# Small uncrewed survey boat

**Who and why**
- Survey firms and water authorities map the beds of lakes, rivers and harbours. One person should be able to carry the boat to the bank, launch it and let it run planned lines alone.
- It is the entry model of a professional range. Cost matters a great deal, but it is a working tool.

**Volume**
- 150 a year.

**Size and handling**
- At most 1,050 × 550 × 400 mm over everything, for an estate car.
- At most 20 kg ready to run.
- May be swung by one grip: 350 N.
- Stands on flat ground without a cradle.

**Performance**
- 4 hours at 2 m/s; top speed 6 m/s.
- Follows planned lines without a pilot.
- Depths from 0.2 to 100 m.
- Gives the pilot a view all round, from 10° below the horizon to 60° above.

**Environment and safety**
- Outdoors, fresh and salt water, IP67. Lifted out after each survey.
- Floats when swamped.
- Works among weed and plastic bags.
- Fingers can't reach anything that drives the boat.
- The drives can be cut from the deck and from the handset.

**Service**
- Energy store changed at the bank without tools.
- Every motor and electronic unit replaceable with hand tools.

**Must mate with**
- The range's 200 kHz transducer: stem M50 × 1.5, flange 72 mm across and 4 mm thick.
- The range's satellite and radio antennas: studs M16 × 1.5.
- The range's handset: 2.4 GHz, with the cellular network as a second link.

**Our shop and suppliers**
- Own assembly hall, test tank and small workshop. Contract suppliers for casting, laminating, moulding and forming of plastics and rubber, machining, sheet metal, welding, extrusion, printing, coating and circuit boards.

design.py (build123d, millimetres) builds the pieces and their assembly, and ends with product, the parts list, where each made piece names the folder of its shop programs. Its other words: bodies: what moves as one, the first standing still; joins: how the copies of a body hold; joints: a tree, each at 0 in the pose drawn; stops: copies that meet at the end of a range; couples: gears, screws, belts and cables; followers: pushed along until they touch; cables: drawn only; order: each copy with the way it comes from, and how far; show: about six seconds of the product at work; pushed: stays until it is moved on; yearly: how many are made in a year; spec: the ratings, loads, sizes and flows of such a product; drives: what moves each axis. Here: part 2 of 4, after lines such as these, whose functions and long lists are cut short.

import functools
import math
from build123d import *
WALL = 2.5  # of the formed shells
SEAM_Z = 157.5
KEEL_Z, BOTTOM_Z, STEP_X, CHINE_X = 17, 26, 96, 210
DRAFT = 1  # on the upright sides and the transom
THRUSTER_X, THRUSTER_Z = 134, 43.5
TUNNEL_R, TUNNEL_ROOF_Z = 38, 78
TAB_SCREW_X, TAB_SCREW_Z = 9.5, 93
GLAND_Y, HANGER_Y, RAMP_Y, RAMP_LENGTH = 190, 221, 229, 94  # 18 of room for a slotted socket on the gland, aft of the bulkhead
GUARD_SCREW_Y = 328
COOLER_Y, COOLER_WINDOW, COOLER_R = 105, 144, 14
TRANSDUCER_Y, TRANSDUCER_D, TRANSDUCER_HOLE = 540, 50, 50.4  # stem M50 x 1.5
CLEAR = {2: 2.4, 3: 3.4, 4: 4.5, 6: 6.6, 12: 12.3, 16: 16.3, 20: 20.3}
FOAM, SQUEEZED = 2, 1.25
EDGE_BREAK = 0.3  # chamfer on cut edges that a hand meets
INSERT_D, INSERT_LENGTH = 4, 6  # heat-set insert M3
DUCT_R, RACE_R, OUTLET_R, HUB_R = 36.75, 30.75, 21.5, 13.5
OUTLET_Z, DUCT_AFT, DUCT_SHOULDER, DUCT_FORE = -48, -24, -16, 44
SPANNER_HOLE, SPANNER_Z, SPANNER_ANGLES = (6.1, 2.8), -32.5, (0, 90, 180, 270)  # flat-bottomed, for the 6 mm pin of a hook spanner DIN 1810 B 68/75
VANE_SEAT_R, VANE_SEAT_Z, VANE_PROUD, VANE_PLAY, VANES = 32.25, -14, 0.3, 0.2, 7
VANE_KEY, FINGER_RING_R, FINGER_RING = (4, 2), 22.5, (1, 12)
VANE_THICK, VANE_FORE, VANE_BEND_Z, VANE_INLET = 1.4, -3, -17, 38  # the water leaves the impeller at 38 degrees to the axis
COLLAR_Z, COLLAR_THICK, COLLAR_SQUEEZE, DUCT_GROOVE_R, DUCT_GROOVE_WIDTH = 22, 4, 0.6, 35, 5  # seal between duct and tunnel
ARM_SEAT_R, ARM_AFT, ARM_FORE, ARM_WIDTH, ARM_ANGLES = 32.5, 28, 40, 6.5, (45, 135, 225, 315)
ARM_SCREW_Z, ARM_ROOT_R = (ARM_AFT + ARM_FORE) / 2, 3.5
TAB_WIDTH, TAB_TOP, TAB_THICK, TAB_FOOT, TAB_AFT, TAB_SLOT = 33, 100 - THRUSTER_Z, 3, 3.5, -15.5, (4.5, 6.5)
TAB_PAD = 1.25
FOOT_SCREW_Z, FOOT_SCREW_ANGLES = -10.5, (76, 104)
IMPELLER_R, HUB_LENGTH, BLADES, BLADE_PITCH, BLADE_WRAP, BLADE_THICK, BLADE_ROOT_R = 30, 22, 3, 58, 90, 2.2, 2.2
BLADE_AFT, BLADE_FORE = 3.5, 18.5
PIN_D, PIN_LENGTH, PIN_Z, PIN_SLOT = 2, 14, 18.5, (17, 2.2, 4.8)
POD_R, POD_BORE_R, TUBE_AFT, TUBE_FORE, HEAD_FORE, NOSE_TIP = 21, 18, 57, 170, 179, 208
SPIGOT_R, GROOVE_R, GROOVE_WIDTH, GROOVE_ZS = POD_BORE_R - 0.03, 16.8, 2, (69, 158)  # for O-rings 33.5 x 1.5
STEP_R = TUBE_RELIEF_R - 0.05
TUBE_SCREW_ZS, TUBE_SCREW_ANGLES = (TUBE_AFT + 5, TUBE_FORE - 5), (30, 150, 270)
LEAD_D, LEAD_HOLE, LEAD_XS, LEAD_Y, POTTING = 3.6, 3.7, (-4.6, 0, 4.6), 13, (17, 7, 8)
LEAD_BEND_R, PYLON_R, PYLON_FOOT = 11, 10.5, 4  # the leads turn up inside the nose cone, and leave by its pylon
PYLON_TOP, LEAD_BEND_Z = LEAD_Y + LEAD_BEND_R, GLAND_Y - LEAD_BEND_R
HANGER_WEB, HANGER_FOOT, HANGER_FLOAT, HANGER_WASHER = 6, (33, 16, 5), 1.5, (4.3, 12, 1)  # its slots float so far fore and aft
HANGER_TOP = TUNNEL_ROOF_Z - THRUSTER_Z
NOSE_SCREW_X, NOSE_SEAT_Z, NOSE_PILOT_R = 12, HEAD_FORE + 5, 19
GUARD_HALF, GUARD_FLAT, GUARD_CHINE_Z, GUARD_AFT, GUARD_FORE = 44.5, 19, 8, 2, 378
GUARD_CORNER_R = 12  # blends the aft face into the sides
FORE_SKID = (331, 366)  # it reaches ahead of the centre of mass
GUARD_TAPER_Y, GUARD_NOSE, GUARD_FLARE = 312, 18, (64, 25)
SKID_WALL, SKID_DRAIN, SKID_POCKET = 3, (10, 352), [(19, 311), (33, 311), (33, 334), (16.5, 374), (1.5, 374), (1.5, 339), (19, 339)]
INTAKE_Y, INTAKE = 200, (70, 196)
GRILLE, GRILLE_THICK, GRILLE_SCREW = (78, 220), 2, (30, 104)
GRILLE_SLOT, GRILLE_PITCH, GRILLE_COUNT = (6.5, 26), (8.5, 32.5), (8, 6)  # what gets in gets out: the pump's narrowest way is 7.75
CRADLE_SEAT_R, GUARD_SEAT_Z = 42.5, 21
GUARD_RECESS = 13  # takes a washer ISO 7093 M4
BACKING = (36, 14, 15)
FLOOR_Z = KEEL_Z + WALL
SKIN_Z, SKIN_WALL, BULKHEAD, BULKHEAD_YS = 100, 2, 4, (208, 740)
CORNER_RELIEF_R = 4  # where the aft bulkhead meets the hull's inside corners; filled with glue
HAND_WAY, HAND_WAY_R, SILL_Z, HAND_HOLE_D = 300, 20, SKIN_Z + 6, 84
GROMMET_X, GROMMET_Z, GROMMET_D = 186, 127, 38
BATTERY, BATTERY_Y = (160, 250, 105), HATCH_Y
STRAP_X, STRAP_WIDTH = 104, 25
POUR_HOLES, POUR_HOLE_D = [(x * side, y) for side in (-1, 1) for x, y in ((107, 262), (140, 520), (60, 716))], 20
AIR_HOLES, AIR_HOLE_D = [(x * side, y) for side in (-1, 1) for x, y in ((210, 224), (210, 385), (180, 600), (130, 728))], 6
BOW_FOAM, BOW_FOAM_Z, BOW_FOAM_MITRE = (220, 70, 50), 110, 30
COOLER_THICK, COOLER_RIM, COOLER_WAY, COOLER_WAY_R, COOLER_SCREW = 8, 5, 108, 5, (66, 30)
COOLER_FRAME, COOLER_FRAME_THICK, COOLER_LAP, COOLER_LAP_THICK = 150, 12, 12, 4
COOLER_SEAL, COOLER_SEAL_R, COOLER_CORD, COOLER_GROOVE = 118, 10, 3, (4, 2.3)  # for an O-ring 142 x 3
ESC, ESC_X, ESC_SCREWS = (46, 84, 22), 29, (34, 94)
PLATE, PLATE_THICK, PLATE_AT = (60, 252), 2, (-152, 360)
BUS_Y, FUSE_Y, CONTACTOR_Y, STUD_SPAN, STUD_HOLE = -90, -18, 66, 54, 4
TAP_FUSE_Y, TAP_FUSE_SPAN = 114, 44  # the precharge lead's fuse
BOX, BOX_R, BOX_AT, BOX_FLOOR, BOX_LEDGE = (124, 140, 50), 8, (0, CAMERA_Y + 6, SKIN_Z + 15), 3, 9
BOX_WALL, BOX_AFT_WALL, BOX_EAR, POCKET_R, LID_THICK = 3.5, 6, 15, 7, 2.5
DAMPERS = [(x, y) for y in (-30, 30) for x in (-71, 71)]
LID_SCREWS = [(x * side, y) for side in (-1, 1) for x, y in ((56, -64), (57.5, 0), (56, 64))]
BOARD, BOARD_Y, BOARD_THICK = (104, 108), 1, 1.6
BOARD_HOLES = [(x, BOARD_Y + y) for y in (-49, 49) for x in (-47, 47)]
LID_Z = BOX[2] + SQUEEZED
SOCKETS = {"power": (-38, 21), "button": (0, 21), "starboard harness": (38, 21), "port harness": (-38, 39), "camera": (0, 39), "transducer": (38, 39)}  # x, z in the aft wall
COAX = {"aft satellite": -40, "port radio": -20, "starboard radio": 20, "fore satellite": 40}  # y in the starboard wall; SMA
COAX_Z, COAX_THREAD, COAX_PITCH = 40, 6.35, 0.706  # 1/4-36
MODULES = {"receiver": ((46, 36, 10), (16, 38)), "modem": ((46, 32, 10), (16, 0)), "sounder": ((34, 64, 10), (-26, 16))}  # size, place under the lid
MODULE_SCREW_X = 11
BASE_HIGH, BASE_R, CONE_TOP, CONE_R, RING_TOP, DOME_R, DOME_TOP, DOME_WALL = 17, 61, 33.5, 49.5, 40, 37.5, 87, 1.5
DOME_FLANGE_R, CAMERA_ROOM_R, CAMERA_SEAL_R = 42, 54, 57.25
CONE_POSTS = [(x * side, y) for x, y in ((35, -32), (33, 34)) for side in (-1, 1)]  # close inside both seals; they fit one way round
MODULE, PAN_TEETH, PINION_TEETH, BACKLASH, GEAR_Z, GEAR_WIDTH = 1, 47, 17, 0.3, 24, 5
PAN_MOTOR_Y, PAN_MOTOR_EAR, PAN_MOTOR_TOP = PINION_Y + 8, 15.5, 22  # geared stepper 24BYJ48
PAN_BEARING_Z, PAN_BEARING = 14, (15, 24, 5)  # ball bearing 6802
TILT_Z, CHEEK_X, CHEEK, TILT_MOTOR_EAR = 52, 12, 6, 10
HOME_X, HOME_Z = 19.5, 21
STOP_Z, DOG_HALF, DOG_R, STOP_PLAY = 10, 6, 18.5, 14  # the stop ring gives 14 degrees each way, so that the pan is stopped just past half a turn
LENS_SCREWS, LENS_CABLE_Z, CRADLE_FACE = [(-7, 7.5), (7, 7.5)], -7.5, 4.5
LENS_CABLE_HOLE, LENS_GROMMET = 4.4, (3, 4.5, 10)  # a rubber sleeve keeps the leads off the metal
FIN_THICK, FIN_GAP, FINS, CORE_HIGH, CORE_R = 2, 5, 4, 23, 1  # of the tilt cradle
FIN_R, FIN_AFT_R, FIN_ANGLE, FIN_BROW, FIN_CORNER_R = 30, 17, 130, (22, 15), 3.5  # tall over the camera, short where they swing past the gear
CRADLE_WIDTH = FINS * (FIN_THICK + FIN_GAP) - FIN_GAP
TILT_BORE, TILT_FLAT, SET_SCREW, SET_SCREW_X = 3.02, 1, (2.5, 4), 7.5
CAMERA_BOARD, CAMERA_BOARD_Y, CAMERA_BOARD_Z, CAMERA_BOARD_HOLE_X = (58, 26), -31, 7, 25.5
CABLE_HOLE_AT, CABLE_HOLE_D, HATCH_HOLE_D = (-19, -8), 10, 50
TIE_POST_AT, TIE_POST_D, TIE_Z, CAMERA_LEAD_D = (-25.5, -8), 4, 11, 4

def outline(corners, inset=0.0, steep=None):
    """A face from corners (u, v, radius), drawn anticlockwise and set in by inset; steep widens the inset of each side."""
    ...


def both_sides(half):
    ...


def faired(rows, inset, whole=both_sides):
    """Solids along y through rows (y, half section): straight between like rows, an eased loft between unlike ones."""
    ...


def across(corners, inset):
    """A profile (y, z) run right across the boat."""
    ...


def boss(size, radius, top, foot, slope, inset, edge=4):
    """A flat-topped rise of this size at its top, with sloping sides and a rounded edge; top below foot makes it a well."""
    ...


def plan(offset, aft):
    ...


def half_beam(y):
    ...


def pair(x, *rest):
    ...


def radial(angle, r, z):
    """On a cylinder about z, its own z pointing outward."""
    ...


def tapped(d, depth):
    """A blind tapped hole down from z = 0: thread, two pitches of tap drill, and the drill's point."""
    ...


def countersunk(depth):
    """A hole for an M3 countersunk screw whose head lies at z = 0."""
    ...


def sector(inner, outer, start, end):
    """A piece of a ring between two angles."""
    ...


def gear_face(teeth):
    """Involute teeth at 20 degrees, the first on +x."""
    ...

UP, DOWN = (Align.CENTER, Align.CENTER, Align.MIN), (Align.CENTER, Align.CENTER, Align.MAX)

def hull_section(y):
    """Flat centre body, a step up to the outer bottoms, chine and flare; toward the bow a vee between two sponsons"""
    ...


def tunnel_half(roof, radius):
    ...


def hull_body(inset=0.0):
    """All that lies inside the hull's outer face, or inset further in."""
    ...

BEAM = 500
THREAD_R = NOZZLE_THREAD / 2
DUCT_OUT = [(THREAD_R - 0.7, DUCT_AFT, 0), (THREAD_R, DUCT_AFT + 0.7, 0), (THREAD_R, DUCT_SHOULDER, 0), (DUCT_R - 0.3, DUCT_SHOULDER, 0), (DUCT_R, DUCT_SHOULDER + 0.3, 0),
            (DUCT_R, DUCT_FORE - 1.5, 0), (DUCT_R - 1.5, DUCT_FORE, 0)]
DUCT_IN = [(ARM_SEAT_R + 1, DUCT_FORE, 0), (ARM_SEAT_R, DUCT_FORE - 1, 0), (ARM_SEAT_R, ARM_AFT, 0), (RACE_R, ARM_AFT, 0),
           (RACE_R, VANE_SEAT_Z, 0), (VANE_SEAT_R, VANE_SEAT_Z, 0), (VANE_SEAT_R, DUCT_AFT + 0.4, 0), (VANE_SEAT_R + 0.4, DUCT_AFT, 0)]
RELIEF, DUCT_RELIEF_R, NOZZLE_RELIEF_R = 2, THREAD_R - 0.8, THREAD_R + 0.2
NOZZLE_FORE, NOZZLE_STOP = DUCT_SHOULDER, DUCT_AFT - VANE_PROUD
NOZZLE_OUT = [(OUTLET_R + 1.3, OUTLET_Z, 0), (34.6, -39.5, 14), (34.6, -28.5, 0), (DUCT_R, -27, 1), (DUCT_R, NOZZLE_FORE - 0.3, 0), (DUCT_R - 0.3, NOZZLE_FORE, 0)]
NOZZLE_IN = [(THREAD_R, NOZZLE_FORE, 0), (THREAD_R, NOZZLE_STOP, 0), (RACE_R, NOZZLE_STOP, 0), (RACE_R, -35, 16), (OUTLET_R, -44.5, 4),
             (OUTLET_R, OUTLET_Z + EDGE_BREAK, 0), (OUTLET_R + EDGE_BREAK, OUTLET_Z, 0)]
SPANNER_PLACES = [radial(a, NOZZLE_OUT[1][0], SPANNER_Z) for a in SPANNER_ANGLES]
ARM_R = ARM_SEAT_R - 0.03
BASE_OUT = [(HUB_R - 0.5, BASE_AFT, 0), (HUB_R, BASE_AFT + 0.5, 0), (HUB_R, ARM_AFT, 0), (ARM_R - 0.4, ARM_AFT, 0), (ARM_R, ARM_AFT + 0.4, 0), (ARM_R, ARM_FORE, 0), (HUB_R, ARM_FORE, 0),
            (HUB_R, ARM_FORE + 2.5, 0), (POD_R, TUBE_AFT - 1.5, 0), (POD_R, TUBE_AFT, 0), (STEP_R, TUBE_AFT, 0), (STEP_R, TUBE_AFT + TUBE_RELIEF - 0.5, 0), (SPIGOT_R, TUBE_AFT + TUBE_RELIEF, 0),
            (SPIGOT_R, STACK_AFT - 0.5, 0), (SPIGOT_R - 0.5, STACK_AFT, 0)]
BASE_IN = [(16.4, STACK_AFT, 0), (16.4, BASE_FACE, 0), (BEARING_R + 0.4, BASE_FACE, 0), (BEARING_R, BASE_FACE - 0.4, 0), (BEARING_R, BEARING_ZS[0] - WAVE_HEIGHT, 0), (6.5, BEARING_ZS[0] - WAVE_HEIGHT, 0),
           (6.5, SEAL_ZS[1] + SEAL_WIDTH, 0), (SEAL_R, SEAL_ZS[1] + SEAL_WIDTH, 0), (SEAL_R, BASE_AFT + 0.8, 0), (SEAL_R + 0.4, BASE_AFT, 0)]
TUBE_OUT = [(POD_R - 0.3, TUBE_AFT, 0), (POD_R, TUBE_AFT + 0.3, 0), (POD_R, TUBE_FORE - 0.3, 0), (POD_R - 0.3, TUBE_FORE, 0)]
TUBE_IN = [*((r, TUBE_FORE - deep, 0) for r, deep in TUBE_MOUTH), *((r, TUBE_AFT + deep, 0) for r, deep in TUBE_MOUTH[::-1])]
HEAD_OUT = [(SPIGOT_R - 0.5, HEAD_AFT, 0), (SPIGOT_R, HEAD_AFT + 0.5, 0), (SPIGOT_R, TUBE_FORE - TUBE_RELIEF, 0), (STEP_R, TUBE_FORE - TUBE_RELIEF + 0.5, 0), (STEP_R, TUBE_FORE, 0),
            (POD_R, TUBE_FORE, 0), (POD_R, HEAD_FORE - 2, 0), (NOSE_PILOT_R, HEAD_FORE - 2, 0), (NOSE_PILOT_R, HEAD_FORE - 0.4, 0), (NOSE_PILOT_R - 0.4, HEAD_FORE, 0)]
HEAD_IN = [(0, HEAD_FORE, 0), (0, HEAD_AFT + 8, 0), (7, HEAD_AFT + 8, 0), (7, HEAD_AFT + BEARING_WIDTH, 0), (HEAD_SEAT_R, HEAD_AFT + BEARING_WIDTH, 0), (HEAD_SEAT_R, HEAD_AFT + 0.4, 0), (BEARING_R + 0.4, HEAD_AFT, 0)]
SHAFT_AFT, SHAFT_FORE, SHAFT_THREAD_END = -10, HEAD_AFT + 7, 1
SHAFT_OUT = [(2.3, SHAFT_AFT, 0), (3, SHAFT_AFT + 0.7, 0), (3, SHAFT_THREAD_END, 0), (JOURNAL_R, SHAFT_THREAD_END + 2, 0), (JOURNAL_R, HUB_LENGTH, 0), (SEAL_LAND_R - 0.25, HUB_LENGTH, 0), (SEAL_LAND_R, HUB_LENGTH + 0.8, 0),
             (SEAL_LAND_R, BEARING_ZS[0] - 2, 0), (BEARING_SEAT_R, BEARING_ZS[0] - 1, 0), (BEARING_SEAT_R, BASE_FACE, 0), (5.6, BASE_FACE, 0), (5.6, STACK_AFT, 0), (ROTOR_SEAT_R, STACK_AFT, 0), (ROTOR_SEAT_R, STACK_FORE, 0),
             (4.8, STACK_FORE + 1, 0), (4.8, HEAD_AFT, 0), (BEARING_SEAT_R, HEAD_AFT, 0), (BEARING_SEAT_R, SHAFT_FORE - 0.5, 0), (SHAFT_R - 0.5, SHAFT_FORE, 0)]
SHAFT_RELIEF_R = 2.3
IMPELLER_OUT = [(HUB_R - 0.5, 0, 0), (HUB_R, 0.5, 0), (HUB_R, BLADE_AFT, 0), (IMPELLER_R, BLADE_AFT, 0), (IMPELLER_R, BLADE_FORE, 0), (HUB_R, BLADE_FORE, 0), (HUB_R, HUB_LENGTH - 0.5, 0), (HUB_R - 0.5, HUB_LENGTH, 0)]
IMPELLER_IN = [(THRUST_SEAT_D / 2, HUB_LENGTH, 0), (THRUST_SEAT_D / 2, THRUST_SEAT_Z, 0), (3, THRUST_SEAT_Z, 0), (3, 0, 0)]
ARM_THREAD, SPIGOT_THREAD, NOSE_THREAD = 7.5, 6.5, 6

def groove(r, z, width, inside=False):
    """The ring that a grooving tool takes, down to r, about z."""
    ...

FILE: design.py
def make_duct():
    """Its groove takes the collar; a notch in its aft end keys the guide vanes."""
    with BuildPart() as p:
        revolve(Plane.XZ * outline(DUCT_OUT + DUCT_IN), Axis.Z)
        add(groove(DUCT_RELIEF_R, DUCT_SHOULDER - RELIEF / 2, RELIEF), mode=Mode.SUBTRACT)
        add(groove(DUCT_GROOVE_R, COLLAR_Z, DUCT_GROOVE_WIDTH), mode=Mode.SUBTRACT)
        with Locations((0, -THREAD_R, DUCT_AFT)):
            Box(VANE_KEY[0], 10, VANE_KEY[1], align=UP, mode=Mode.SUBTRACT)
        with Locations(*(radial(a, DUCT_R - 0.15, ARM_SCREW_Z) for a in ARM_ANGLES)):
            add(countersunk(6), mode=Mode.SUBTRACT)
        with Locations(*(radial(a, DUCT_R + 1, FOOT_SCREW_Z) for a in FOOT_SCREW_ANGLES)):
            Cylinder(1.5, 9, align=DOWN, mode=Mode.SUBTRACT)
    return p.part


def make_duct_collar():
    """Fills the gap between duct and tunnel and stands on the guard, so that the pump draws no air from behind the transom"""
    arch = outline(both_sides(tunnel_half(THRUSTER_Z + TUNNEL_R, TUNNEL_R - 0.6)), -COLLAR_SQUEEZE)
    with BuildPart() as p:
        with BuildSketch():
            add(Pos(0, -THRUSTER_Z) * arch)
            Circle(DUCT_GROOVE_R, mode=Mode.SUBTRACT)
            with Locations((0, BOTTOM_Z - THRUSTER_Z - COLLAR_SQUEEZE)):
                Rectangle(BEAM, BEAM, align=(Align.CENTER, Align.MAX), mode=Mode.SUBTRACT)
        extrude(amount=COLLAR_THICK)
    return p.part


def make_nozzle():
    """Screwed home on the duct's shoulder with anti-seize paste, to 8 N m; it carries no torque in use, and comes off with a hook spanner to clear or change the impeller."""
    with BuildPart() as p:
        revolve(Plane.XZ * outline(NOZZLE_OUT + NOZZLE_IN), Axis.Z)
        add(groove(NOZZLE_RELIEF_R, NOZZLE_STOP + RELIEF / 2, RELIEF, inside=True), mode=Mode.SUBTRACT)
        with Locations(*SPANNER_PLACES):
            Cylinder(SPANNER_HOLE[0] / 2, 2 * SPANNER_HOLE[1], mode=Mode.SUBTRACT)
    return p.part


def guide_vane():
    """Along +x: its round nose meets the port impeller's swirl, an arc turns the water straight, and its tail tapers."""
    half, inlet = VANE_THICK / 2, math.radians(VANE_INLET)
    nose_z, tail_z = VANE_FORE - half, -31
    r = (nose_z - VANE_BEND_Z) / math.sin(inlet)
    on = lambda side, angle: ((r + side * half) * math.cos(angle) - r, VANE_BEND_Z + (r + side * half) * math.sin(angle))
    tip = (on(0, inlet)[0] - half * math.sin(inlet), nose_z + half * math.cos(inlet))
    with BuildPart() as p:
        with BuildSketch(Plane.YZ.offset(8)):
            with BuildLine():
                for side in (-1, 1):
                    ThreePointArc(*(on(side, inlet * k) for k in (0, 0.5, 1)))
                ThreePointArc(on(-1, inlet), tip, on(1, inlet))
                Polyline(on(-1, 0), (-0.45, tail_z), (0.45, tail_z), on(1, 0))
            make_face()
        extrude(amount=RACE_R)
        revolve(Plane.XZ * outline([(12, -29, 0), (22, -30.5, 3), (RACE_R - 0.8, NOZZLE_STOP - 3, 0), (RACE_R - 0.4, NOZZLE_STOP + 0.5, 0), (RACE_R + 0.5, NOZZLE_STOP + 0.5, 0), (RACE_R + 0.5, VANE_SEAT_Z - 0.5, 0),
                                    (RACE_R - 0.4, VANE_SEAT_Z - 0.5, 0), (RACE_R - 0.4, 0, 0), (12, 0, 0)]), Axis.Z, mode=Mode.INTERSECT)
    return p.part


@functools.cache
def make_port_guide_vanes():
    """The tail cone on seven cambered vanes, which take the swirl out of the jet. The nozzle shuts its rim in, a key takes the torque, and a ring keeps fingers from the impeller."""
    vane = guide_vane()
    with BuildPart() as p:
        revolve(Plane.XZ * outline([(0, -46, 0), (2, -45.5, 0), (HUB_R, -34, 22), (HUB_R, -1.5, 0), (11, -1.5, 0), (11, -22, 6), (0, -32, 0)]), Axis.Z)
        revolve(Plane.XZ * outline([(RACE_R, NOZZLE_STOP, 0), (VANE_SEAT_R - 0.2, NOZZLE_STOP, 0), (VANE_SEAT_R - 0.2, VANE_SEAT_Z - VANE_PLAY, 0), (RACE_R, VANE_SEAT_Z - VANE_PLAY, 0)]), Axis.Z)
        revolve(Plane.XZ * Pos(FINGER_RING_R, -FINGER_RING[1]) * Face.make_rect(*FINGER_RING), Axis.Z)
        with Locations((0, -VANE_SEAT_R - 0.4, NOZZLE_STOP)):
            Box(VANE_KEY[0] - 2 * VANE_PLAY, 2.6, VANE_KEY[1], align=UP)
        with PolarLocations(0, VANES, -90):
            add(vane)
    return p.part


def make_starboard_guide_vanes():
    return mirror(make_port_guide_vanes(), about=Plane.YZ)


def tab_face():
    half = TAB_WIDTH / 2
    with BuildSketch() as s:
        add(outline(both_sides([(half, 20, 0), (half, TAB_TOP, 4)])))
        Circle(DUCT_R, mode=Mode.SUBTRACT)
    return s.sketch


def make_transom_tab():
    """An upright on the transom, and a saddle on the duct."""
    upright = tab_face()
    with BuildPart() as p:
        extrude(Pos(0, 0, -TAB_PAD) * upright, TAB_AFT + TAB_PAD, dir=(0, 0, 1))
        with BuildSketch(Plane.XY.offset(-TAB_PAD - TAB_THICK)):
            Circle(80)
            Circle(DUCT_R + TAB_FOOT, mode=Mode.SUBTRACT)
        extrude(amount=-20, mode=Mode.SUBTRACT)
        with BuildSketch():
            with Locations(*pair(TAB_SCREW_X, TAB_SCREW_Z - THRUSTER_Z)):
                SlotOverall(TAB_SLOT[1], TAB_SLOT[0], rotation=90)
        extrude(amount=-10, mode=Mode.SUBTRACT)
        with Locations(*(radial(a, DUCT_R + TAB_FOOT - 0.15, FOOT_SCREW_Z) for a in FOOT_SCREW_ANGLES)):
            add(countersunk(5), mode=Mode.SUBTRACT)
    return p.part


def make_tab_pad():
    """A solid wedge that takes up the transom's draft"""
    with BuildPart() as p:
        with BuildSketch():
            RectangleRounded(TAB_WIDTH - 1, 13, 3.5)
            with Locations(*pair(TAB_SCREW_X, 0)):
                Circle(CLEAR[4] / 2, mode=Mode.SUBTRACT)
        extrude(amount=2 * TAB_PAD)
        split(bisect_by=Plane.XY.rotated((-DRAFT, 0, 0)).offset(TAB_PAD), keep=Keep.BOTTOM)
    return p.part


def blade_z(angle):
    """The middle of a blade, this many degrees from its centre line."""
    return (BLADE_AFT + BLADE_FORE) / 2 + BLADE_PITCH * angle / 360


@functools.cache
def make_port_impeller():
    """Three right-handed blades; the turned faces bevel their edges."""
    thick, start = BLADE_THICK / 2, blade_z(-BLADE_WRAP / 2)
    section = outline([(HUB_R - 1, -thick - 4, 0), (HUB_R - 0.05, -thick - 4, 0), (HUB_R - 0.05, -thick, BLADE_ROOT_R), (IMPELLER_R + 1, -thick, 0),
                       (IMPELLER_R + 1, thick, 0), (HUB_R - 0.05, thick, BLADE_ROOT_R), (HUB_R - 0.05, thick + 4, 0), (HUB_R - 1, thick + 4, 0)])
    path = Edge.make_helix(BLADE_PITCH, BLADE_PITCH * BLADE_WRAP / 360, HUB_R, center=(0, 0, start))
    blade = Solid.sweep(Plane.XZ * Pos(0, start) * section, path, is_frenet=True)
    with BuildPart() as p:
        with PolarLocations(0, BLADES, -BLADE_WRAP / 2):
            add(blade)
        with Locations((0, 0, BLADE_AFT)):
            Cylinder(IMPELLER_R, BLADE_FORE - BLADE_AFT, align=UP, mode=Mode.INTERSECT)
        revolve(Plane.XZ * outline([*IMPELLER_OUT[:2], *IMPELLER_OUT[-2:], *IMPELLER_IN]), Axis.Z)
        with BuildSketch(Plane.XY.offset(HUB_LENGTH)):
            SlotOverall(*PIN_SLOT[:2])
        extrude(amount=-PIN_SLOT[2], mode=Mode.SUBTRACT)
    return p.part


def make_starboard_impeller():
    return mirror(make_port_impeller(), about=Plane.XZ)


def arms_face():
    with BuildSketch() as s:
        Circle(HUB_R + 0.1)
        with PolarLocations(0, 2, ARM_ANGLES[0], 180):
            Rectangle(2 * DUCT_R, ARM_WIDTH)
        fillet([v for v in s.vertices() if math.hypot(v.X, v.Y) < HUB_R + 1 and abs(v.X * v.Y) > 1], ARM_ROOT_R)
    return s.sketch


def make_motor_base():
    """Four arms centre it in the duct; it holds both lip seals, with waterproof grease packed between them, and the aft bearing, and its rim stops the stator."""
    arms = arms_face()
    with BuildPart() as p:
        revolve(Plane.XZ * outline(BASE_OUT + BASE_IN), Axis.Z)
        with BuildSketch(Plane.XY.offset(ARM_AFT)):
            Circle(DUCT_R + 1)
            add(arms, mode=Mode.SUBTRACT)
        extrude(amount=ARM_FORE - ARM_AFT, mode=Mode.SUBTRACT)
        add(groove(GROOVE_R, GROOVE_ZS[0], GROOVE_WIDTH), mode=Mode.SUBTRACT)
        with Locations(*(radial(a, ARM_R, ARM_SCREW_Z) for a in ARM_ANGLES)):
            add(tapped(3, ARM_THREAD), mode=Mode.SUBTRACT)
        with Locations(*(radial(a, STEP_R, TUBE_SCREW_ZS[0]) for a in TUBE_SCREW_ANGLES)):
            add(tapped(3, SPIGOT_THREAD), mode=Mode.SUBTRACT)
    return p.part


def make_motor_tube():
    with BuildPart() as p:
        revolve(Plane.XZ * outline(TUBE_OUT + TUBE_IN), Axis.Z)
        with Locations(*(radial(a, POD_R - 0.15, z) for a in TUBE_SCREW_ANGLES for z in TUBE_SCREW_ZS)):
            add(countersunk(5), mode=Mode.SUBTRACT)
    return p.part


def make_motor_head():
    """Takes the thrust on the fore bearing; the three leads pass through it and are potted."""
    with BuildPart() as p:
        revolve(Plane.XZ * outline(HEAD_OUT + HEAD_IN), Axis.Z)
        add(groove(GROOVE_R, GROOVE_ZS[1], GROOVE_WIDTH), mode=Mode.SUBTRACT)
        with BuildSketch(Plane.XY.offset(HEAD_FORE)):
            with Locations((0, LEAD_Y)):
                SlotOverall(*POTTING[:2])
        extrude(amount=-POTTING[2], mode=Mode.SUBTRACT)
        with Locations(*((x, LEAD_Y, HEAD_FORE) for x in LEAD_XS)):
            Hole(LEAD_HOLE / 2)
        with Locations(*pair(NOSE_SCREW_X, 0, HEAD_FORE)):
            add(tapped(3, NOSE_THREAD), mode=Mode.SUBTRACT)
        with Locations(*(radial(a, STEP_R, TUBE_SCREW_ZS[1]) for a in TUBE_SCREW_ANGLES)):
            add(tapped(3, SPIGOT_THREAD), mode=Mode.SUBTRACT)
    return p.part


def along_leads(section):
    """A section about the leads' line, from the floor of the head's recess and round their bend up to the pylon's top."""
    face = Pos(0, LEAD_Y, LEAD_BEND_Z) * section
    with BuildPart() as p:
        extrude(face, LEAD_BEND_Z - HEAD_FORE + POTTING[2], dir=(0, 0, -1))
        revolve(face, Axis((0, PYLON_TOP, LEAD_BEND_Z), (-1, 0, 0)), 90)
    return p.part


def potting_room():
    return along_leads(SlotOverall(*POTTING[:2]).face())


ON_PYLON = Pos(0, PYLON_TOP, GLAND_Y) * Rot(-90, 0, 0)
ON_HANGER = Plane((0, HANGER_TOP, HANGER_Y), (1, 0, 0), (0, 1, 0))


def make_nose_cone():
    """The leads leave by its pylon, and are potted from there. Its hanger is screwed to the tunnel's roof through slots, so that the transom alone sets the thruster fore and aft"""
    room, (wide, long, thick) = potting_room(), HANGER_FOOT
    under, aft, fore = HANGER_TOP - thick, HANGER_Y - long / 2, HANGER_Y + long / 2
    web = outline([(0, GLAND_Y, 0), (PYLON_TOP, GLAND_Y, 0), (PYLON_TOP, aft - thick - 2, 3), (under + 1, aft + 1, 0), (under + 1, fore, 0), (under, fore, 0), (0, NOSE_TIP - 1, 0)])
    with BuildPart() as p:
        extrude(Plane.YZ * web, HANGER_WEB / 2, both=True)
        with BuildSketch(ON_HANGER):
            RectangleRounded(wide, long, 3)
            with Locations(*pair(TAB_SCREW_X, 0)):
                SlotCenterToCenter(2 * HANGER_FLOAT, CLEAR[4], rotation=90, mode=Mode.SUBTRACT)
        extrude(amount=-thick)
        skirt = NOSE_PILOT_R + 0.25
        revolve(Plane.XZ * outline([(0, HEAD_FORE, 0), (skirt, HEAD_FORE, 0), (skirt, HEAD_FORE - 1.7, 0), (POD_R, HEAD_FORE - 1.7, 0), (POD_R, NOSE_TIP - 13, 26), (5, NOSE_TIP, 10), (0, NOSE_TIP, 0)]), Axis.Z)
        with Locations(ON_PYLON):
            Cylinder(PYLON_R, PYLON_TOP - PYLON_FOOT, align=DOWN)
        add(room, mode=Mode.SUBTRACT)
        with Locations(*pair(NOSE_SCREW_X, 0, NOSE_TIP)):
            CounterBoreHole(CLEAR[3] / 2, 3.2, NOSE_TIP - NOSE_SEAT_Z)
    return p.part


def make_motor_shaft():
    """Of bright-drawn bar, which yields at 380 MPa or more. The pin drives the impeller and keeps the thrust washer on; the locknut is tightened to 2.5 N m."""
    with BuildPart() as p:
        revolve(Plane.XZ * outline([(0, SHAFT_AFT, 0), *SHAFT_OUT, (0, SHAFT_FORE, 0)]), Axis.Z)
        add(groove(SHAFT_RELIEF_R, SHAFT_THREAD_END + RELIEF / 2, RELIEF), mode=Mode.SUBTRACT)
        with Locations(radial(0, 0, PIN_Z)):
            Cylinder(PIN_D / 2, 10, mode=Mode.SUBTRACT)
    return p.part


GRILLE_SCREWS = [at for way in (-1, 1) for at in pair(GRILLE_SCREW[0], way * GRILLE_SCREW[1])]
CRADLE_SCREWS = [Pos(0, ARM_SCREW_Z, THRUSTER_Z) * Rot(0, a, 0) * Pos(0, 0, CRADLE_SEAT_R) for a in (135, 225)]


@functools.cache
def make_starboard_guard():
    """A frame for the grille between two skids, on which the boat stands level ashore; it steps down inboard to lie under the centre body."""
    step = STEP_X - THRUSTER_X + 1.2
    section = outline([(-GUARD_HALF, GUARD_CHINE_Z, 2), (-GUARD_FLAT, 0, 0), (GUARD_FLAT, 0, 0), (GUARD_HALF, GUARD_CHINE_Z, 2), (GUARD_HALF, BOTTOM_Z, 3),
                       (step, BOTTOM_Z, 2.5), (step, KEEL_Z, 0), (-GUARD_HALF, KEEL_Z, 1)])
    side = across([(GUARD_AFT, 28, 0), (GUARD_AFT + 2, 10, 6), (GUARD_AFT + 18, -1, 0), (46, -1, 0), (66, GUARD_CHINE_Z, 0), (313, GUARD_CHINE_Z, 0),
                   (FORE_SKID[0], -1, 0), (FORE_SKID[1], -1, 0), (GUARD_FORE - 2, 10, 8), (GUARD_FORE, 28, 0)], 0)
    with BuildPart() as blank:
        extrude(Plane.XZ * section, GUARD_FORE + 2, dir=(0, 1, 0))
        add(side, mode=Mode.INTERSECT)
        extrude(outline(both_sides([(GUARD_HALF + 1, 0, GUARD_CORNER_R), (GUARD_HALF + 1, GUARD_TAPER_Y, 0), (GUARD_NOSE, GUARD_FORE + 1, 6)])), BOTTOM_Z, dir=(0, 0, 1), mode=Mode.INTERSECT)
    floor, (flared_y, flared_r) = THRUSTER_Z - ARM_SEAT_R, GUARD_FLARE
    round_way, wide_way = ([(half, floor, r), (half, THRUSTER_Z + 1, 0)] for half, r in ((ARM_SEAT_R, ARM_SEAT_R - 1), (INTAKE[0] / 2 - 0.5, flared_r)))
    way = faired([(DUCT_FORE, round_way), (flared_y, wide_way), (INTAKE_Y, wide_way)], 0)
    with BuildPart() as pockets:
        extrude(outline([(x, y, 2) for x, y in SKID_POCKET]), BOTTOM_Z + 1, dir=(0, 0, 1))
        mirror(about=Plane.YZ)
        add(Pos(0, 0, SKID_WALL) * blank.part, mode=Mode.INTERSECT)
    with BuildPart() as p:
        add(blank.part)
        # the fore skid is cored out from above, and drains
        add(pockets.part, mode=Mode.SUBTRACT)
        with Locations(*pair(*SKID_DRAIN)):
            Cylinder(1.5, 4 * SKID_WALL, mode=Mode.SUBTRACT)
        # a land for the collar's foot, right up to the tunnel's side
        with Locations((0, COLLAR_Z, KEEL_Z)):
            Box(2 * TUNNEL_R - 0.2, 3 * COLLAR_THICK, BOTTOM_Z - KEEL_Z, align=UP)
        with Locations(Pos(0, 0, THRUSTER_Z) * Rot(-90, 0, 0)):
            Cylinder(DUCT_R + 0.02, DUCT_FORE + 0.5, align=UP, mode=Mode.SUBTRACT)
        # the way to the duct's mouth flares toward the grille
        add(way, mode=Mode.SUBTRACT)
        with BuildSketch():
            with Locations((0, INTAKE_Y)):
                RectangleRounded(*INTAKE, 6)
        extrude(amount=30, mode=Mode.SUBTRACT)
        with Locations((0, INTAKE_Y, GUARD_CHINE_Z)):
            with Locations(*(Pos(x, y) * Rot(180, 0, 0) for x, y in GRILLE_SCREWS)):
                Cylinder(INSERT_D / 2, INSERT_LENGTH + 2, align=DOWN, mode=Mode.SUBTRACT)
        with Locations(*CRADLE_SCREWS):
            Cylinder(3.2, 20, align=UP, mode=Mode.SUBTRACT)
            Cylinder(CLEAR[3] / 2, 8, align=DOWN, mode=Mode.SUBTRACT)
        # the fore screws pass through slots, so that the duct alone sets the guard fore and aft
        for wide, deep in ((GUARD_RECESS, -GUARD_SEAT_Z), (CLEAR[4], BOTTOM_Z - GUARD_SEAT_Z)):
            with BuildSketch(Plane.XY.offset(GUARD_SEAT_Z)):
                with Locations(*pair(TAB_SCREW_X, GUARD_SCREW_Y)):
                    SlotCenterToCenter(2 * HANGER_FLOAT, wide, rotation=90)
            extrude(amount=deep, mode=Mode.SUBTRACT)
    return p.part


def make_port_guard():
    return mirror(make_starboard_guard(), about=Plane.YZ)


def make_weed_grille():
    with BuildPart() as p:
        with BuildSketch():
            RectangleRounded(*GRILLE, 6)
            with GridLocations(*GRILLE_PITCH, *GRILLE_COUNT):
                SlotOverall(GRILLE_SLOT[1], GRILLE_SLOT[0], rotation=90, mode=Mode.SUBTRACT)
            with Locations(*GRILLE_SCREWS):
                Circle(CLEAR[3] / 2 + 0.2, mode=Mode.SUBTRACT)
        extrude(amount=GRILLE_THICK)
    return p.part


BACKING_THREAD = 10.5


def make_backing_block():
    """Glued inside the hull, with blind threads for a tab, a hanger, a guard, a damper or the battery's strap."""
    with BuildPart() as p:
        Box(*BACKING, align=DOWN)
        with Locations(*pair(TAB_SCREW_X, 0)):
            add(tapped(4, BACKING_THREAD), mode=Mode.SUBTRACT)
    return p.part


# ======== Inside the hull ========
SKIN_ANCHORS = pair(STRAP_X, BATTERY_Y)
SKIN_DAMPERS = [(x, BOX_AT[1] + y) for x, y in DAMPERS]
SKIN_BLOCKS = [(x + math.copysign(TAB_SCREW_X, x), y, SKIN_Z - SKIN_WALL) for x, y in SKIN_DAMPERS + SKIN_ANCHORS]


@functools.cache
def skin_body(inset=0.0):
    """All that lies above the inner skin's underside: a shelf, and a well for the battery."""
    well = Pos(0, BATTERY_Y) * boss([v + 9 for v in BATTERY[:2]], 14, FLOOR_Z, SKIN_Z + 10, 87, inset)
    with BuildPart() as p:
        with Locations((0, 480, SKIN_Z - SKIN_WALL + inset)):
            Box(520 - 2 * inset, 620 - 2 * inset, 30, align=UP)
        add(well)
        fillet(p.faces().filter_by(Axis.Z).sort_by(Axis.Z)[1].inner_wires()[0].edges(), 4 + inset)
    return p.part


def skin_plan():
    with BuildSketch() as s:
        add(plan(-WALL - 1, BULKHEAD_YS[0] + BULKHEAD))
        with Locations((0, BULKHEAD_YS[1])):
            Rectangle(BEAM, 300, align=(Align.CENTER, Align.MIN), mode=Mode.SUBTRACT)
    return s.sketch


def make_inner_skin():
    """The foam goes in by six holes, and the air leaves by eight small ones at its edge."""
    outer, inner, edge = skin_body(), skin_body(SKIN_WALL), skin_plan()
    with BuildPart() as p:
        add(outer)
        add(inner, mode=Mode.SUBTRACT)
        extrude(edge, SKIN_Z, dir=(0, 0, 1), mode=Mode.INTERSECT)
        with BuildSketch(Plane.XY.offset(SKIN_Z)):
            for spots, d in ((SKIN_DAMPERS + SKIN_ANCHORS, CLEAR[4]), (POUR_HOLES, POUR_HOLE_D), (AIR_HOLES, AIR_HOLE_D)):
                with Locations(*spots):
                    Circle(d / 2)
            with Locations((0, TRANSDUCER_Y)):
                Circle(HAND_HOLE_D / 2)
        extrude(amount=-4, mode=Mode.SUBTRACT)
    return p.part


def bulkhead_face(y, gap):
    """The hull's inside at y, less a gap for glue, up to the seam."""
    beam = half_beam(y) - WALL - gap
    with BuildSketch() as s:
        add(outline(hull_section(y), WALL + gap))
        add(outline(both_sides([(beam - 2, 0, 0), (beam + 0.6, SEAM_Z - 5, 4)])), mode=Mode.INTERSECT)
    return s.sketch


def make_aft_bulkhead():
    """Cut down in the middle, so that a hand from the main hatch reaches the glands and plugs in the stern."""
    blank = bulkhead_face(BULKHEAD_YS[0], 0.1)
    with BuildPart() as p:
        with BuildSketch():
            add(blank)
            with Locations(*pair(THRUSTER_X, 0)):
                add(outline(both_sides(tunnel_half(TUNNEL_ROOF_Z, 20)), -WALL - 0.4), mode=Mode.SUBTRACT)
            with Locations(*pair(GROMMET_X, GROMMET_Z)):
                Circle(GROMMET_D / 2, mode=Mode.SUBTRACT)
            with Locations(*pair(STEP_X - WALL, FLOOR_Z), *pair(THRUSTER_X + TUNNEL_R + WALL, BOTTOM_Z + WALL)):
                Circle(CORNER_RELIEF_R, mode=Mode.SUBTRACT)
            with Locations((0, SILL_Z)):
                RectangleRounded(HAND_WAY, SEAM_Z, HAND_WAY_R, align=(Align.CENTER, Align.MIN), mode=Mode.SUBTRACT)
        extrude(amount=BULKHEAD)
    return p.part


def make_fore_bulkhead():
    blank = bulkhead_face(BULKHEAD_YS[1] + BULKHEAD, 0.6)
    with BuildPart() as p:
        extrude(blank, BULKHEAD, dir=(0, 0, 1))
    return p.part


def make_buoyancy_foam():
    """Poured between hull and inner skin in small lots that rise freely, round a core that keeps the transducer free, and cut off at the holes; it floats the boat when that is swamped."""
    hull, skin, aft, top = hull_body(WALL), skin_body(), BULKHEAD_YS[0] + BULKHEAD, SKIN_Z - SKIN_WALL
    with BuildPart() as p:
        add(hull)
        with Locations((0, (aft + BULKHEAD_YS[1]) / 2, top)):
            Box(BEAM, BULKHEAD_YS[1] - aft, top, align=DOWN, mode=Mode.INTERSECT)
        add(skin, mode=Mode.SUBTRACT)
        with Locations((0, TRANSDUCER_Y)):
            Cylinder(HAND_HOLE_D / 2, SKIN_Z, align=UP, mode=Mode.SUBTRACT)
        with Locations(*SKIN_BLOCKS, *pair(THRUSTER_X, GUARD_SCREW_Y, BOTTOM_Z + WALL + BACKING[2]), *pair(THRUSTER_X, HANGER_Y, TUNNEL_ROOF_Z + WALL + BACKING[2])):
            Box(*BACKING, align=DOWN, mode=Mode.SUBTRACT)
    return p.part


def make_bow_foam():
    length, deep, high = BOW_FOAM
    taper = deep / 2 * math.tan(math.radians(BOW_FOAM_MITRE))
    with BuildPart() as p:
        extrude(outline(both_sides([(length / 2 + taper, -deep / 2, 0), (length / 2 - taper, deep / 2, 0)])), high / 2, both=True)
    return p.part


ESC_HOLES = [(x + dx * ESC_SCREWS[0] / 2, dy * ESC_SCREWS[1] / 2) for x in (-ESC_X, ESC_X) for dx in (-1, 1) for dy in (-1, 1)]
COOLER_SCREWS = [at for way in (-1, 1) for a, b in (COOLER_SCREW, COOLER_SCREW[::-1]) for at in pair(a, way * b)]
COOLER_THREAD, COOLER_GAP, COOLER_HOLE, COOLER_COUNTERBORE = 5, 0.5, 3.7, (6.5, 2)


def square(size, radius, more=0.0):
    half = size / 2 + more
    return outline(both_sides([(half, -half, radius + more), (half, half, radius + more)]))


def make_cooling_plate():
    """Flush with the bottom, where the water cools it and presses it on its seat; it comes out downward with both motor controllers on it. It slides on its O-ring as the hull grows with heat."""
    wide, deep = COOLER_GROOVE
    with BuildPart() as p:
        extrude(square(COOLER_WINDOW, COOLER_R, -COOLER_GAP), COOLER_RIM)
        extrude(square(COOLER_WAY, COOLER_WAY_R, -COOLER_GAP), COOLER_THICK)
        with BuildSketch(Plane.XY.offset(COOLER_RIM)):
            add(square(COOLER_SEAL, COOLER_SEAL_R, wide / 2))
            add(square(COOLER_SEAL, COOLER_SEAL_R, -wide / 2), mode=Mode.SUBTRACT)
        extrude(amount=-deep, mode=Mode.SUBTRACT)
        with Locations(*(Pos(at) * Rot(180, 0, 0) for at in COOLER_SCREWS)):
            CounterBoreHole(COOLER_HOLE / 2, COOLER_COUNTERBORE[0] / 2, COOLER_COUNTERBORE[1])
        levels = p.faces().filter_by(Plane.XY).group_by(Axis.Z)
        wet, seat, dry = levels[0][0], levels[-2].sort_by(SortBy.AREA)[-1], levels[-1][0]
        chamfer([*wet.edges(), *seat.outer_wire().edges(), *dry.edges()], EDGE_BREAK)
        with Locations(*((x, y, COOLER_THICK) for x, y in ESC_HOLES)):
            add(tapped(3, COOLER_THREAD), mode=Mode.SUBTRACT)
    return p.part

def make_cooler_frame():
    """Of the hull's own plastic, and cemented over its window: the seat of the cooling plate, with blind inserts outside the O-ring."""
    seat = COOLER_RIM - WALL
    with BuildPart() as p:
        extrude(square(COOLER_WINDOW, COOLER_R, COOLER_LAP), COOLER_LAP_THICK)
        extrude(square(COOLER_WINDOW, COOLER_R, (COOLER_FRAME - COOLER_WINDOW) / 2), COOLER_FRAME_THICK)
        extrude(square(COOLER_WINDOW, COOLER_R), seat, mode=Mode.SUBTRACT)
        extrude(square(COOLER_WAY, COOLER_WAY_R), COOLER_FRAME_THICK, mode=Mode.SUBTRACT)
        with Locations(*((x, y, seat) for x, y in COOLER_SCREWS)):
            Cylinder(INSERT_D / 2, INSERT_LENGTH + 1, align=UP, mode=Mode.SUBTRACT)
    return p.part


STUDS = [(0, y + way * STUD_SPAN / 2) for y in (BUS_Y, FUSE_Y, CONTACTOR_Y) for way in (-1, 1)] + pair(TAP_FUSE_SPAN / 2, TAP_FUSE_Y)


def make_equipment_plate():
    with BuildPart() as p:
        with BuildSketch():
            RectangleRounded(*PLATE, 6)
            with Locations(*STUDS):
                Circle(STUD_HOLE / 2, mode=Mode.SUBTRACT)
        extrude(amount=PLATE_THICK)
    return p.part


# ======== Control box ========
BOARD_R, CAMERA_BOARD_R = 3, 2
BOX_THREAD, BOSS_THREAD, LID_STOP_D = 7, 5.5, 5


def box_pocket(low=False):
    """The room in the box, with lugs for the lid's screws; low down it leaves the corners that carry the board."""
    x, aft, fore = BOX[0] / 2 - BOX_WALL, BOX_AFT_WALL - BOX[1] / 2, BOX[1] / 2 - BOX_WALL
    lug = [(x, -14, POCKET_R), (x - 6, -4, 6), (x - 6, 4, 6), (x, 14, POCKET_R)]
    if low:
        (_, y0), (seat, y1) = BOARD_HOLES[0], BOARD_HOLES[-1]
        return outline(both_sides([(seat - 4, aft, POCKET_R), (seat - 4, y0 + 4, 4), (x, y0 + 4, POCKET_R), *lug, (x, y1 - 4, POCKET_R), (seat - 4, y1 - 4, 4), (seat - 4, fore, POCKET_R)]))
    return outline(both_sides([(x - 10, aft, POCKET_R), (x, aft + 10, POCKET_R), *lug, (x, fore - 12.5, POCKET_R), (x - 12.5, fore, POCKET_R)]))


def box_ears():
    x, y, ear = BOX[0] / 2, BOX[1] / 2, DAMPERS[-1][1] + 10
    side = [(x + BOX_EAR, ear, BOX_R), (x, ear + 16, 11), (x, y, BOX_R)]
    return outline(both_sides([*((u, -v, r) for u, v, r in side[::-1]), *side]))


def make_control_box():
    """A stop round each of the lid's screws sets the gasket's squeeze."""
    with BuildPart() as p:
        with BuildSketch():
            RectangleRounded(*BOX[:2], BOX_R)
        extrude(amount=BOX[2])
        extrude(box_ears(), BOX_FLOOR, dir=(0, 0, 1))
        for z, low in ((BOX_LEDGE, False), (BOX_FLOOR, True)):
            extrude(Pos(0, 0, z) * box_pocket(low), BOX[2], dir=(0, 0, 1), mode=Mode.SUBTRACT)
        with Locations(*((x, y, LID_Z) for x, y in LID_SCREWS)):
            Cylinder(LID_STOP_D / 2, SQUEEZED, align=DOWN)
            add(tapped(3, BOX_THREAD), mode=Mode.SUBTRACT)
        with Locations(*((x, y, BOX_LEDGE) for x, y in BOARD_HOLES)):
            add(tapped(3, BOSS_THREAD), mode=Mode.SUBTRACT)
        with Locations(*((x, y, BOX_FLOOR) for x, y in DAMPERS)):
            Hole(CLEAR[4] / 2)
        with Locations(*SOCKET_PLACES.values()):
            Cylinder(6, BOX_AFT_WALL + 1, align=DOWN, mode=Mode.SUBTRACT)
        with Locations(*COAX_PLACES.values()):
            Cylinder(COAX_THREAD / 2, BOX_WALL + 1, align=DOWN, mode=Mode.SUBTRACT)
    return p.part


SOCKET_PLACES = {name: Pos(x, -BOX[1] / 2, z) * Rot(90, 0, 0) for name, (x, z) in SOCKETS.items()}
COAX_PLACES = {name: Pos(BOX[0] / 2, y, COAX_Z) * Rot(0, 90, 0) for name, y in COAX.items()}
MODULE_HOLES = [(x + dx, y) for _, (x, y) in MODULES.values() for dx in (-MODULE_SCREW_X, MODULE_SCREW_X)]


def make_box_lid():
    """The heat sink of receiver, modem and sounder, which are screwed under it on heat paste; their 7.5 W lift them about 22 K over the hull's air."""
    with BuildPart() as p:
        with BuildSketch():
            RectangleRounded(*BOX[:2], BOX_R)
            with Locations(*LID_SCREWS, *MODULE_HOLES):
                Circle(CLEAR[3] / 2, mode=Mode.SUBTRACT)
        extrude(amount=LID_THICK)
    return p.part


def make_box_gasket():
    with BuildPart() as p:
        with BuildSketch():
            RectangleRounded(*BOX[:2], BOX_R)
            add(box_pocket(), mode=Mode.SUBTRACT)
            with Locations(*LID_SCREWS):
                Circle(LID_STOP_D / 2 + 0.1, mode=Mode.SUBTRACT)
        extrude(amount=FOAM)
    return p.part


def make_control_board():
    with BuildPart() as p:
        with BuildSketch():
            with Locations((0, BOARD_Y)):
                RectangleRounded(*BOARD, BOARD_R)
            with Locations(*BOARD_HOLES):
                Circle(1.6, mode=Mode.SUBTRACT)
        extrude(amount=BOARD_THICK)
    return p.part


# ======== Camera ========
DOME_CENTRE, DOME_FOOT = DOME_TOP - DOME_R, CONE_TOP - DOME_WALL
SPINDLE_HEAD = PAN_BEARING_Z + PAN_BEARING[2]
SPINDLE_OUT = [(5.3, 0.3, 0), (6, 1, 0), (6, PAN_BEARING_Z + 0.4, 0), (7.1, PAN_BEARING_Z + 0.4, 0), (7.5, PAN_BEARING_Z + 0.8, 0), (7.5, SPINDLE_HEAD, 0), (8.7, SPINDLE_HEAD, 0), (8.7, SPINDLE_HEAD + 2, 0)]
SPINDLE_IN = [(5, SPINDLE_HEAD + 2, 0), (4, SPINDLE_HEAD + 1, 0), (4, 0.9, 0), (4.6, 0.3, 0)]
SPINDLE_RELIEF_R, SPINDLE_RELIEF_Z = 5.2, PAN_BEARING_Z + 0.4 - RELIEF / 2
DOME_DRAFT = 3
DOME_FRAME_R = 84  # of the sheet as it is formed, before trimming
PAN_SEAT_D = PAN_BEARING[1] + 0.04
CAMERA_BOARD_HOLES = pair(CAMERA_BOARD_HOLE_X, 0)


def make_camera_base():
    """A bowl with an O-ring in its rim, posts for all that is in the camera, two stops for the stop ring, and four feet that set the gasket's squeeze"""
    with BuildPart() as p:
        revolve(Plane.XZ * outline([(6.2, 7, 0), (13, 7, 0), (13, 0, 0), (BASE_R - 3, 0, 1.5), (BASE_R, BASE_HIGH, 0), (CAMERA_SEAL_R + 1.7, BASE_HIGH, 0), (CAMERA_SEAL_R + 1.7, BASE_HIGH - 2, 0),
                                    (CAMERA_SEAL_R - 1.7, BASE_HIGH - 2, 0), (CAMERA_SEAL_R - 1.7, BASE_HIGH, 0), (CAMERA_ROOM_R, BASE_HIGH, 0), (CAMERA_ROOM_R, 3, 1),
                                    (15.5, 3, 0), (15.5, STOP_Z, 1), (8.7, STOP_Z, 0), (8.7, PAN_BEARING_Z, 0), (6.2, PAN_BEARING_Z, 0)]), Axis.Z)
        with Locations(*CONE_POSTS):
            Cylinder(5, BASE_HIGH, align=UP)
            Cylinder(3.3, SQUEEZED, align=DOWN)
            Cylinder(CLEAR[3] / 2, 2 * BASE_HIGH, mode=Mode.SUBTRACT)
        for start in (90 + DOG_HALF + STOP_PLAY, 90 - DOG_HALF - STOP_PLAY - 15):
            extrude(sector(15.45, DOG_R + 0.5, start, start + 15), STOP_Z + 3, dir=(0, 0, 1))
        for spots, top, r, pilot, deep in ((pair(PAN_MOTOR_EAR, PAN_MOTOR_Y), PAN_MOTOR_TOP - 0.8, 3.2, 1.15, 10), (pair(CAMERA_BOARD_HOLE_X, CAMERA_BOARD_Y), CAMERA_BOARD_Z, 2.6, 0.85, 5.8)):
            with Locations(*((x, y, top) for x, y in spots)):
                Cylinder(r, top, align=DOWN)
                Cylinder(pilot, deep, align=DOWN, mode=Mode.SUBTRACT)
        with Locations((HOME_X, 0)):
            Box(5, 6, HOME_Z, align=UP)
        with Locations(CABLE_HOLE_AT):
            Cylinder(CABLE_HOLE_D / 2, 24, mode=Mode.SUBTRACT)
        with Locations(TIE_POST_AT):
            Cylinder(TIE_POST_D / 2, TIE_Z + 4, align=UP)
    return p.part


def make_camera_cone():
    with BuildPart() as p:
        revolve(Plane.XZ * outline([(CAMERA_ROOM_R, BASE_HIGH, 0), (BASE_R, BASE_HIGH, 0), (CONE_R, CONE_TOP, 0), (DOME_FLANGE_R + 0.6, CONE_TOP, 0), (DOME_FLANGE_R + 0.6, DOME_FOOT, 0),
                                    (DOME_R, DOME_FOOT, 0), (DOME_R, DOME_FOOT - 1.8, 0), (46, DOME_FOOT - 1.8, 0), (CAMERA_ROOM_R - 1, PAN_MOTOR_TOP + 1, 0)]), Axis.Z)
        with Locations(*((x, y, BASE_HIGH) for x, y in CONE_POSTS)):
            Cone(5, 3.5, DOME_FOOT - 1.5 - BASE_HIGH, align=UP)
            Cylinder(INSERT_D / 2, INSERT_LENGTH + 1.5, align=UP, mode=Mode.SUBTRACT)
    return p.part


def make_camera_ring():
    """Glued on the cone, over the dome's flange."""
    with BuildPart() as p:
        revolve(Plane.XZ * outline([(DOME_R + 2.4, CONE_TOP, 0), (CONE_R, CONE_TOP, 0), (CONE_R, CONE_TOP + 0.8, 0), (DOME_R + 1.8, RING_TOP, 0), (DOME_R + 1, RING_TOP, 0), (DOME_R + 1.4, CONE_TOP + 1, 0)]), Axis.Z)
    return p.part


def dome_body(inset=0.0):
    """All that lies under the dome's outer face and flange."""
    r, lean = DOME_R - inset, math.radians(DOME_DRAFT)
    equator = (r * math.cos(lean), DOME_CENTRE + r * math.sin(lean))
    with BuildPart() as p:
        with BuildSketch(Plane.XZ):
            with BuildLine():
                foot = (equator[0] + (equator[1] - CONE_TOP + inset) * math.tan(lean), CONE_TOP - inset)
                Polyline((0, DOME_CENTRE + r), (0, 20 + inset), (DOME_FRAME_R - inset, 20 + inset), (DOME_FRAME_R - inset, CONE_TOP - inset), foot, equator)
                RadiusArc(equator, (0, DOME_CENTRE + r), -r)
            make_face()
            fillet(vertices().sort_by_distance((*foot, 0))[0], 0.8 + inset)
        revolve(axis=Axis.Z)
    return p.part


def make_dome_window():
    outer, inner = dome_body(), dome_body(DOME_WALL)
    with BuildPart() as p:
        add(outer)
        add(inner, mode=Mode.SUBTRACT)
        with Locations((0, 0, DOME_FOOT)):
            Cylinder(DOME_FLANGE_R, DOME_TOP, align=UP, mode=Mode.INTERSECT)
    return p.part


def make_camera_gasket():
    """Lies outside all screw and cable holes"""
    with BuildPart() as p:
        with BuildSketch():
            Circle(BASE_R - 4.5)
            Circle(BASE_R - 10, mode=Mode.SUBTRACT)
        extrude(amount=FOAM)
    return p.part


def make_pan_spindle():
    """Hollow for the cables, with both mouths chamfered; it clamps the inner ring of the pan bearing"""
    with BuildPart() as p:
        revolve(Plane.XZ * outline(SPINDLE_OUT + SPINDLE_IN), Axis.Z)
        add(groove(SPINDLE_RELIEF_R, SPINDLE_RELIEF_Z, RELIEF), mode=Mode.SUBTRACT)
    return p.part


def make_stop_ring():
    """Turns freely on the base's neck, under the bearing; the yoke's lug takes its dog along to one stop or the other"""
    with BuildPart() as p:
        Cylinder(11.8, 3.7, align=UP)
        extrude(sector(11, DOG_R, 90 - DOG_HALF, 90 + DOG_HALF), 3, dir=(0, 0, 1))
        Hole(9)
    return p.part


def make_pan_yoke():
    """Hub, gear, stop lug and two cheeks in one"""
    gear, top = gear_face(PAN_TEETH), GEAR_Z + GEAR_WIDTH
    with BuildPart() as p:
        extrude(Pos(0, 0, GEAR_Z) * Rot(0, 0, 90 + 180 / PAN_TEETH) * gear, GEAR_WIDTH, dir=(0, 0, 1))
        with Locations((0, 0, PAN_BEARING_Z - 0.5)):
            Cylinder(15, GEAR_Z - PAN_BEARING_Z + 0.5, align=UP)
            Cylinder(PAN_SEAT_D / 2, PAN_BEARING[2] + 0.5, align=UP, mode=Mode.SUBTRACT)
        extrude(Pos(0, 0, STOP_Z + 0.5) * sector(12.3, 15, 270 - DOG_HALF, 270 + DOG_HALF), PAN_BEARING_Z - STOP_Z - 1, dir=(0, 0, 1))
        Cylinder(10.5, 2 * top + 2, mode=Mode.SUBTRACT)
        for x, thick, high in ((CHEEK_X, CHEEK, TILT_Z + TILT_MOTOR_EAR + 4), (-CHEEK_X, 2 - CHEEK, TILT_Z + 5)):
            extrude(Plane.YZ.offset(x) * outline(both_sides([(9, top, 0), (5.5, high, 4.5)])), thick, dir=(1, 0, 0))
        with Locations(Pos(0, 0, TILT_Z) * Rot(0, 90, 0)):
            Cylinder(2, 20, align=UP, mode=Mode.SUBTRACT)
            Cylinder(1.7, 20, align=DOWN, mode=Mode.SUBTRACT)
            with Locations(*pair(TILT_MOTOR_EAR, 0)):
                Cylinder(0.85, 20, align=UP, mode=Mode.SUBTRACT)
        with Locations((HOME_X, 0, GEAR_Z)):
            Cylinder(1.6, 1.5, align=UP, mode=Mode.SUBTRACT)
    return p.part


def make_pan_pinion():
    """Keyed by the two flats of the motor's shaft"""
    gear = gear_face(PINION_TEETH)
    with BuildPart() as p:
        extrude(Rot(0, 0, -90) * gear, GEAR_WIDTH, dir=(0, 0, 1))
        with BuildSketch():
            Circle(2.6)
            Rectangle(3.2, 6, mode=Mode.INTERSECT)
        extrude(amount=GEAR_WIDTH, mode=Mode.SUBTRACT)
    return p.part


def cradle_core():
    with BuildSketch() as s:
        RectangleRounded(2 * CRADLE_FACE, CORE_HIGH, CORE_R)
    return s.sketch


def cradle_fin():
    """Seen along the tilt axis, forward to the right: a brow over the camera, an arc under the dome, and a short tail."""
    (brow_y, brow_z), spot = FIN_BROW, lambda r, angle: Vector(r, 0).rotate(Axis.Z, angle)
    brow_top, heel = (brow_y, math.sqrt(FIN_R**2 - brow_y**2)), (-math.sqrt(FIN_AFT_R**2 - (CORE_HIGH / 2) ** 2), -CORE_HIGH / 2)
    with BuildSketch() as s:
        with BuildLine():
            Polyline(heel, (CRADLE_FACE, -CORE_HIGH / 2), (CRADLE_FACE, brow_z), FIN_BROW, brow_top)
            RadiusArc(brow_top, spot(FIN_R, FIN_ANGLE), -FIN_R)
            tail = spot(FIN_AFT_R, FIN_ANGLE + math.degrees(math.acos(FIN_AFT_R / FIN_R)))
            Line(spot(FIN_R, FIN_ANGLE), tail)
            RadiusArc(tail, heel, -FIN_AFT_R)
        make_face()
        fillet(vertices().sort_by_distance((CRADLE_FACE, brow_z, 0))[0], FIN_CORNER_R)
        fillet([vertices().sort_by_distance(Vector(corner))[0] for corner in (heel, (CRADLE_FACE, -CORE_HIGH / 2), FIN_BROW, brow_top, spot(FIN_R, FIN_ANGLE))], CORE_R)
    return s.sketch


ON_CRADLE_BACK = Pos(0, -CRADLE_FACE) * Rot(90, 0, 0)


def make_tilt_cradle():
    """The camera module's heat sink: it lies on the core on heat paste, and black fins hold it about 16 K over the dome's air. A set screw bears on the flat of the tilt motor's shaft"""
    core, fin = cradle_core(), cradle_fin()
    with BuildPart() as p:
        extrude(Plane.YZ * core, CRADLE_WIDTH / 2, both=True)
        for k in range(FINS):
            extrude(Plane.YZ.offset(k * (FIN_THICK + FIN_GAP) - CRADLE_WIDTH / 2) * fin, FIN_THICK, dir=(1, 0, 0))
        Cylinder(TILT_BORE / 2, CRADLE_WIDTH, rotation=(0, 90, 0), mode=Mode.SUBTRACT)
        with BuildSketch(Plane(ON_CRADLE_BACK)):
            with Locations(*LENS_SCREWS):
                Circle(CLEAR[2] / 2)
            with Locations((0, LENS_CABLE_Z)):
                Circle(LENS_CABLE_HOLE / 2)
        extrude(amount=-2 * CRADLE_FACE, mode=Mode.SUBTRACT)
        with Locations(ON_CRADLE_BACK * Pos(SET_SCREW_X, 0)):
            Cylinder(SET_SCREW[0] / 2, CRADLE_FACE, align=DOWN, mode=Mode.SUBTRACT)
    return p.part


def make_camera_board():
    with BuildPart() as p:
        with BuildSketch():
            RectangleRounded(*CAMERA_BOARD, CAMERA_BOARD_R)
            with Locations(*CAMERA_BOARD_HOLES):
                Circle(1.25, mode=Mode.SUBTRACT)
        extrude(amount=BOARD_THICK)
    return p.part


# ======== Bought parts ========
HEADS = {"cap": {2: (3.8, 2), 3: (5.5, 3), 6: (10, 6)}, "button": {3: (5.7, 1.65), 4: (7.6, 2.2), 6: (10.5, 3.3)}, "pan": {2.2: (4.2, 1.8), 2.9: (5.5, 2.4)}, "sunk": {3: (6.72, 1.86)}}


def make_screw(kind, d, length):
    """ISO 4762 cap, ISO 7380 button, ISO 10642 countersunk, or a pan-head tapping screw."""
    r, high = HEADS[kind][d][0] / 2, HEADS[kind][d][1]
    head = {"cap": [(d / 2, 0, 0), (r, 0, 0), (r, high, 0.3), (0, high, 0)], "sunk": [(d / 2, -high, 0), (r, 0, 0), (0, 0, 0)]}.get(
        kind, [(d / 2, 0, 0), (r, 0, 0), (r, 0.45 * high, 0.3 * high), (0.5 * r, high, 0), (0, high, 0)])
    tip = (0.1 * d, 0.8 * d) if kind == "pan" else (0.38 * d, 0.12 * d)
    with BuildPart() as p:
        revolve(Plane.XZ * outline([(0, -length, 0), (tip[0], -length, 0), (d / 2, tip[1] - length, 0), *head]), Axis.Z)
        with BuildSketch(Plane.XY.offset(head[-1][1])):
            RegularPolygon((0.4 if kind == "cap" else 0.32) * d, 6, major_radius=False)
        extrude(amount=-0.6 * high, mode=Mode.SUBTRACT)
    return p.part


def make_set_screw(d, length):
    """ISO 4026, with a flat point."""
    with BuildPart() as p:
        Cylinder(d / 2, length, align=DOWN)
        chamfer(p.edges().sort_by(Axis.Z)[0], 0.12 * d)
        with BuildSketch():
            RegularPolygon(0.26 * d, 6, major_radius=False)
        extrude(amount=-0.6 * d, mode=Mode.SUBTRACT)
    return p.part


def make_nut(d, flats, high, collar=0.0):
    with BuildPart() as p:
        with BuildSketch():
            RegularPolygon(flats / 2, 6, major_radius=False)
        extrude(amount=high)
        if collar:
            Cylinder(0.46 * flats, high + collar, align=UP)
        Hole(d / 2)
    return p.part


def make_ring(bore, outside, high):
    with BuildPart() as p:
        Cylinder(outside / 2, high, align=UP)
        Hole(bore / 2)
    return p.part
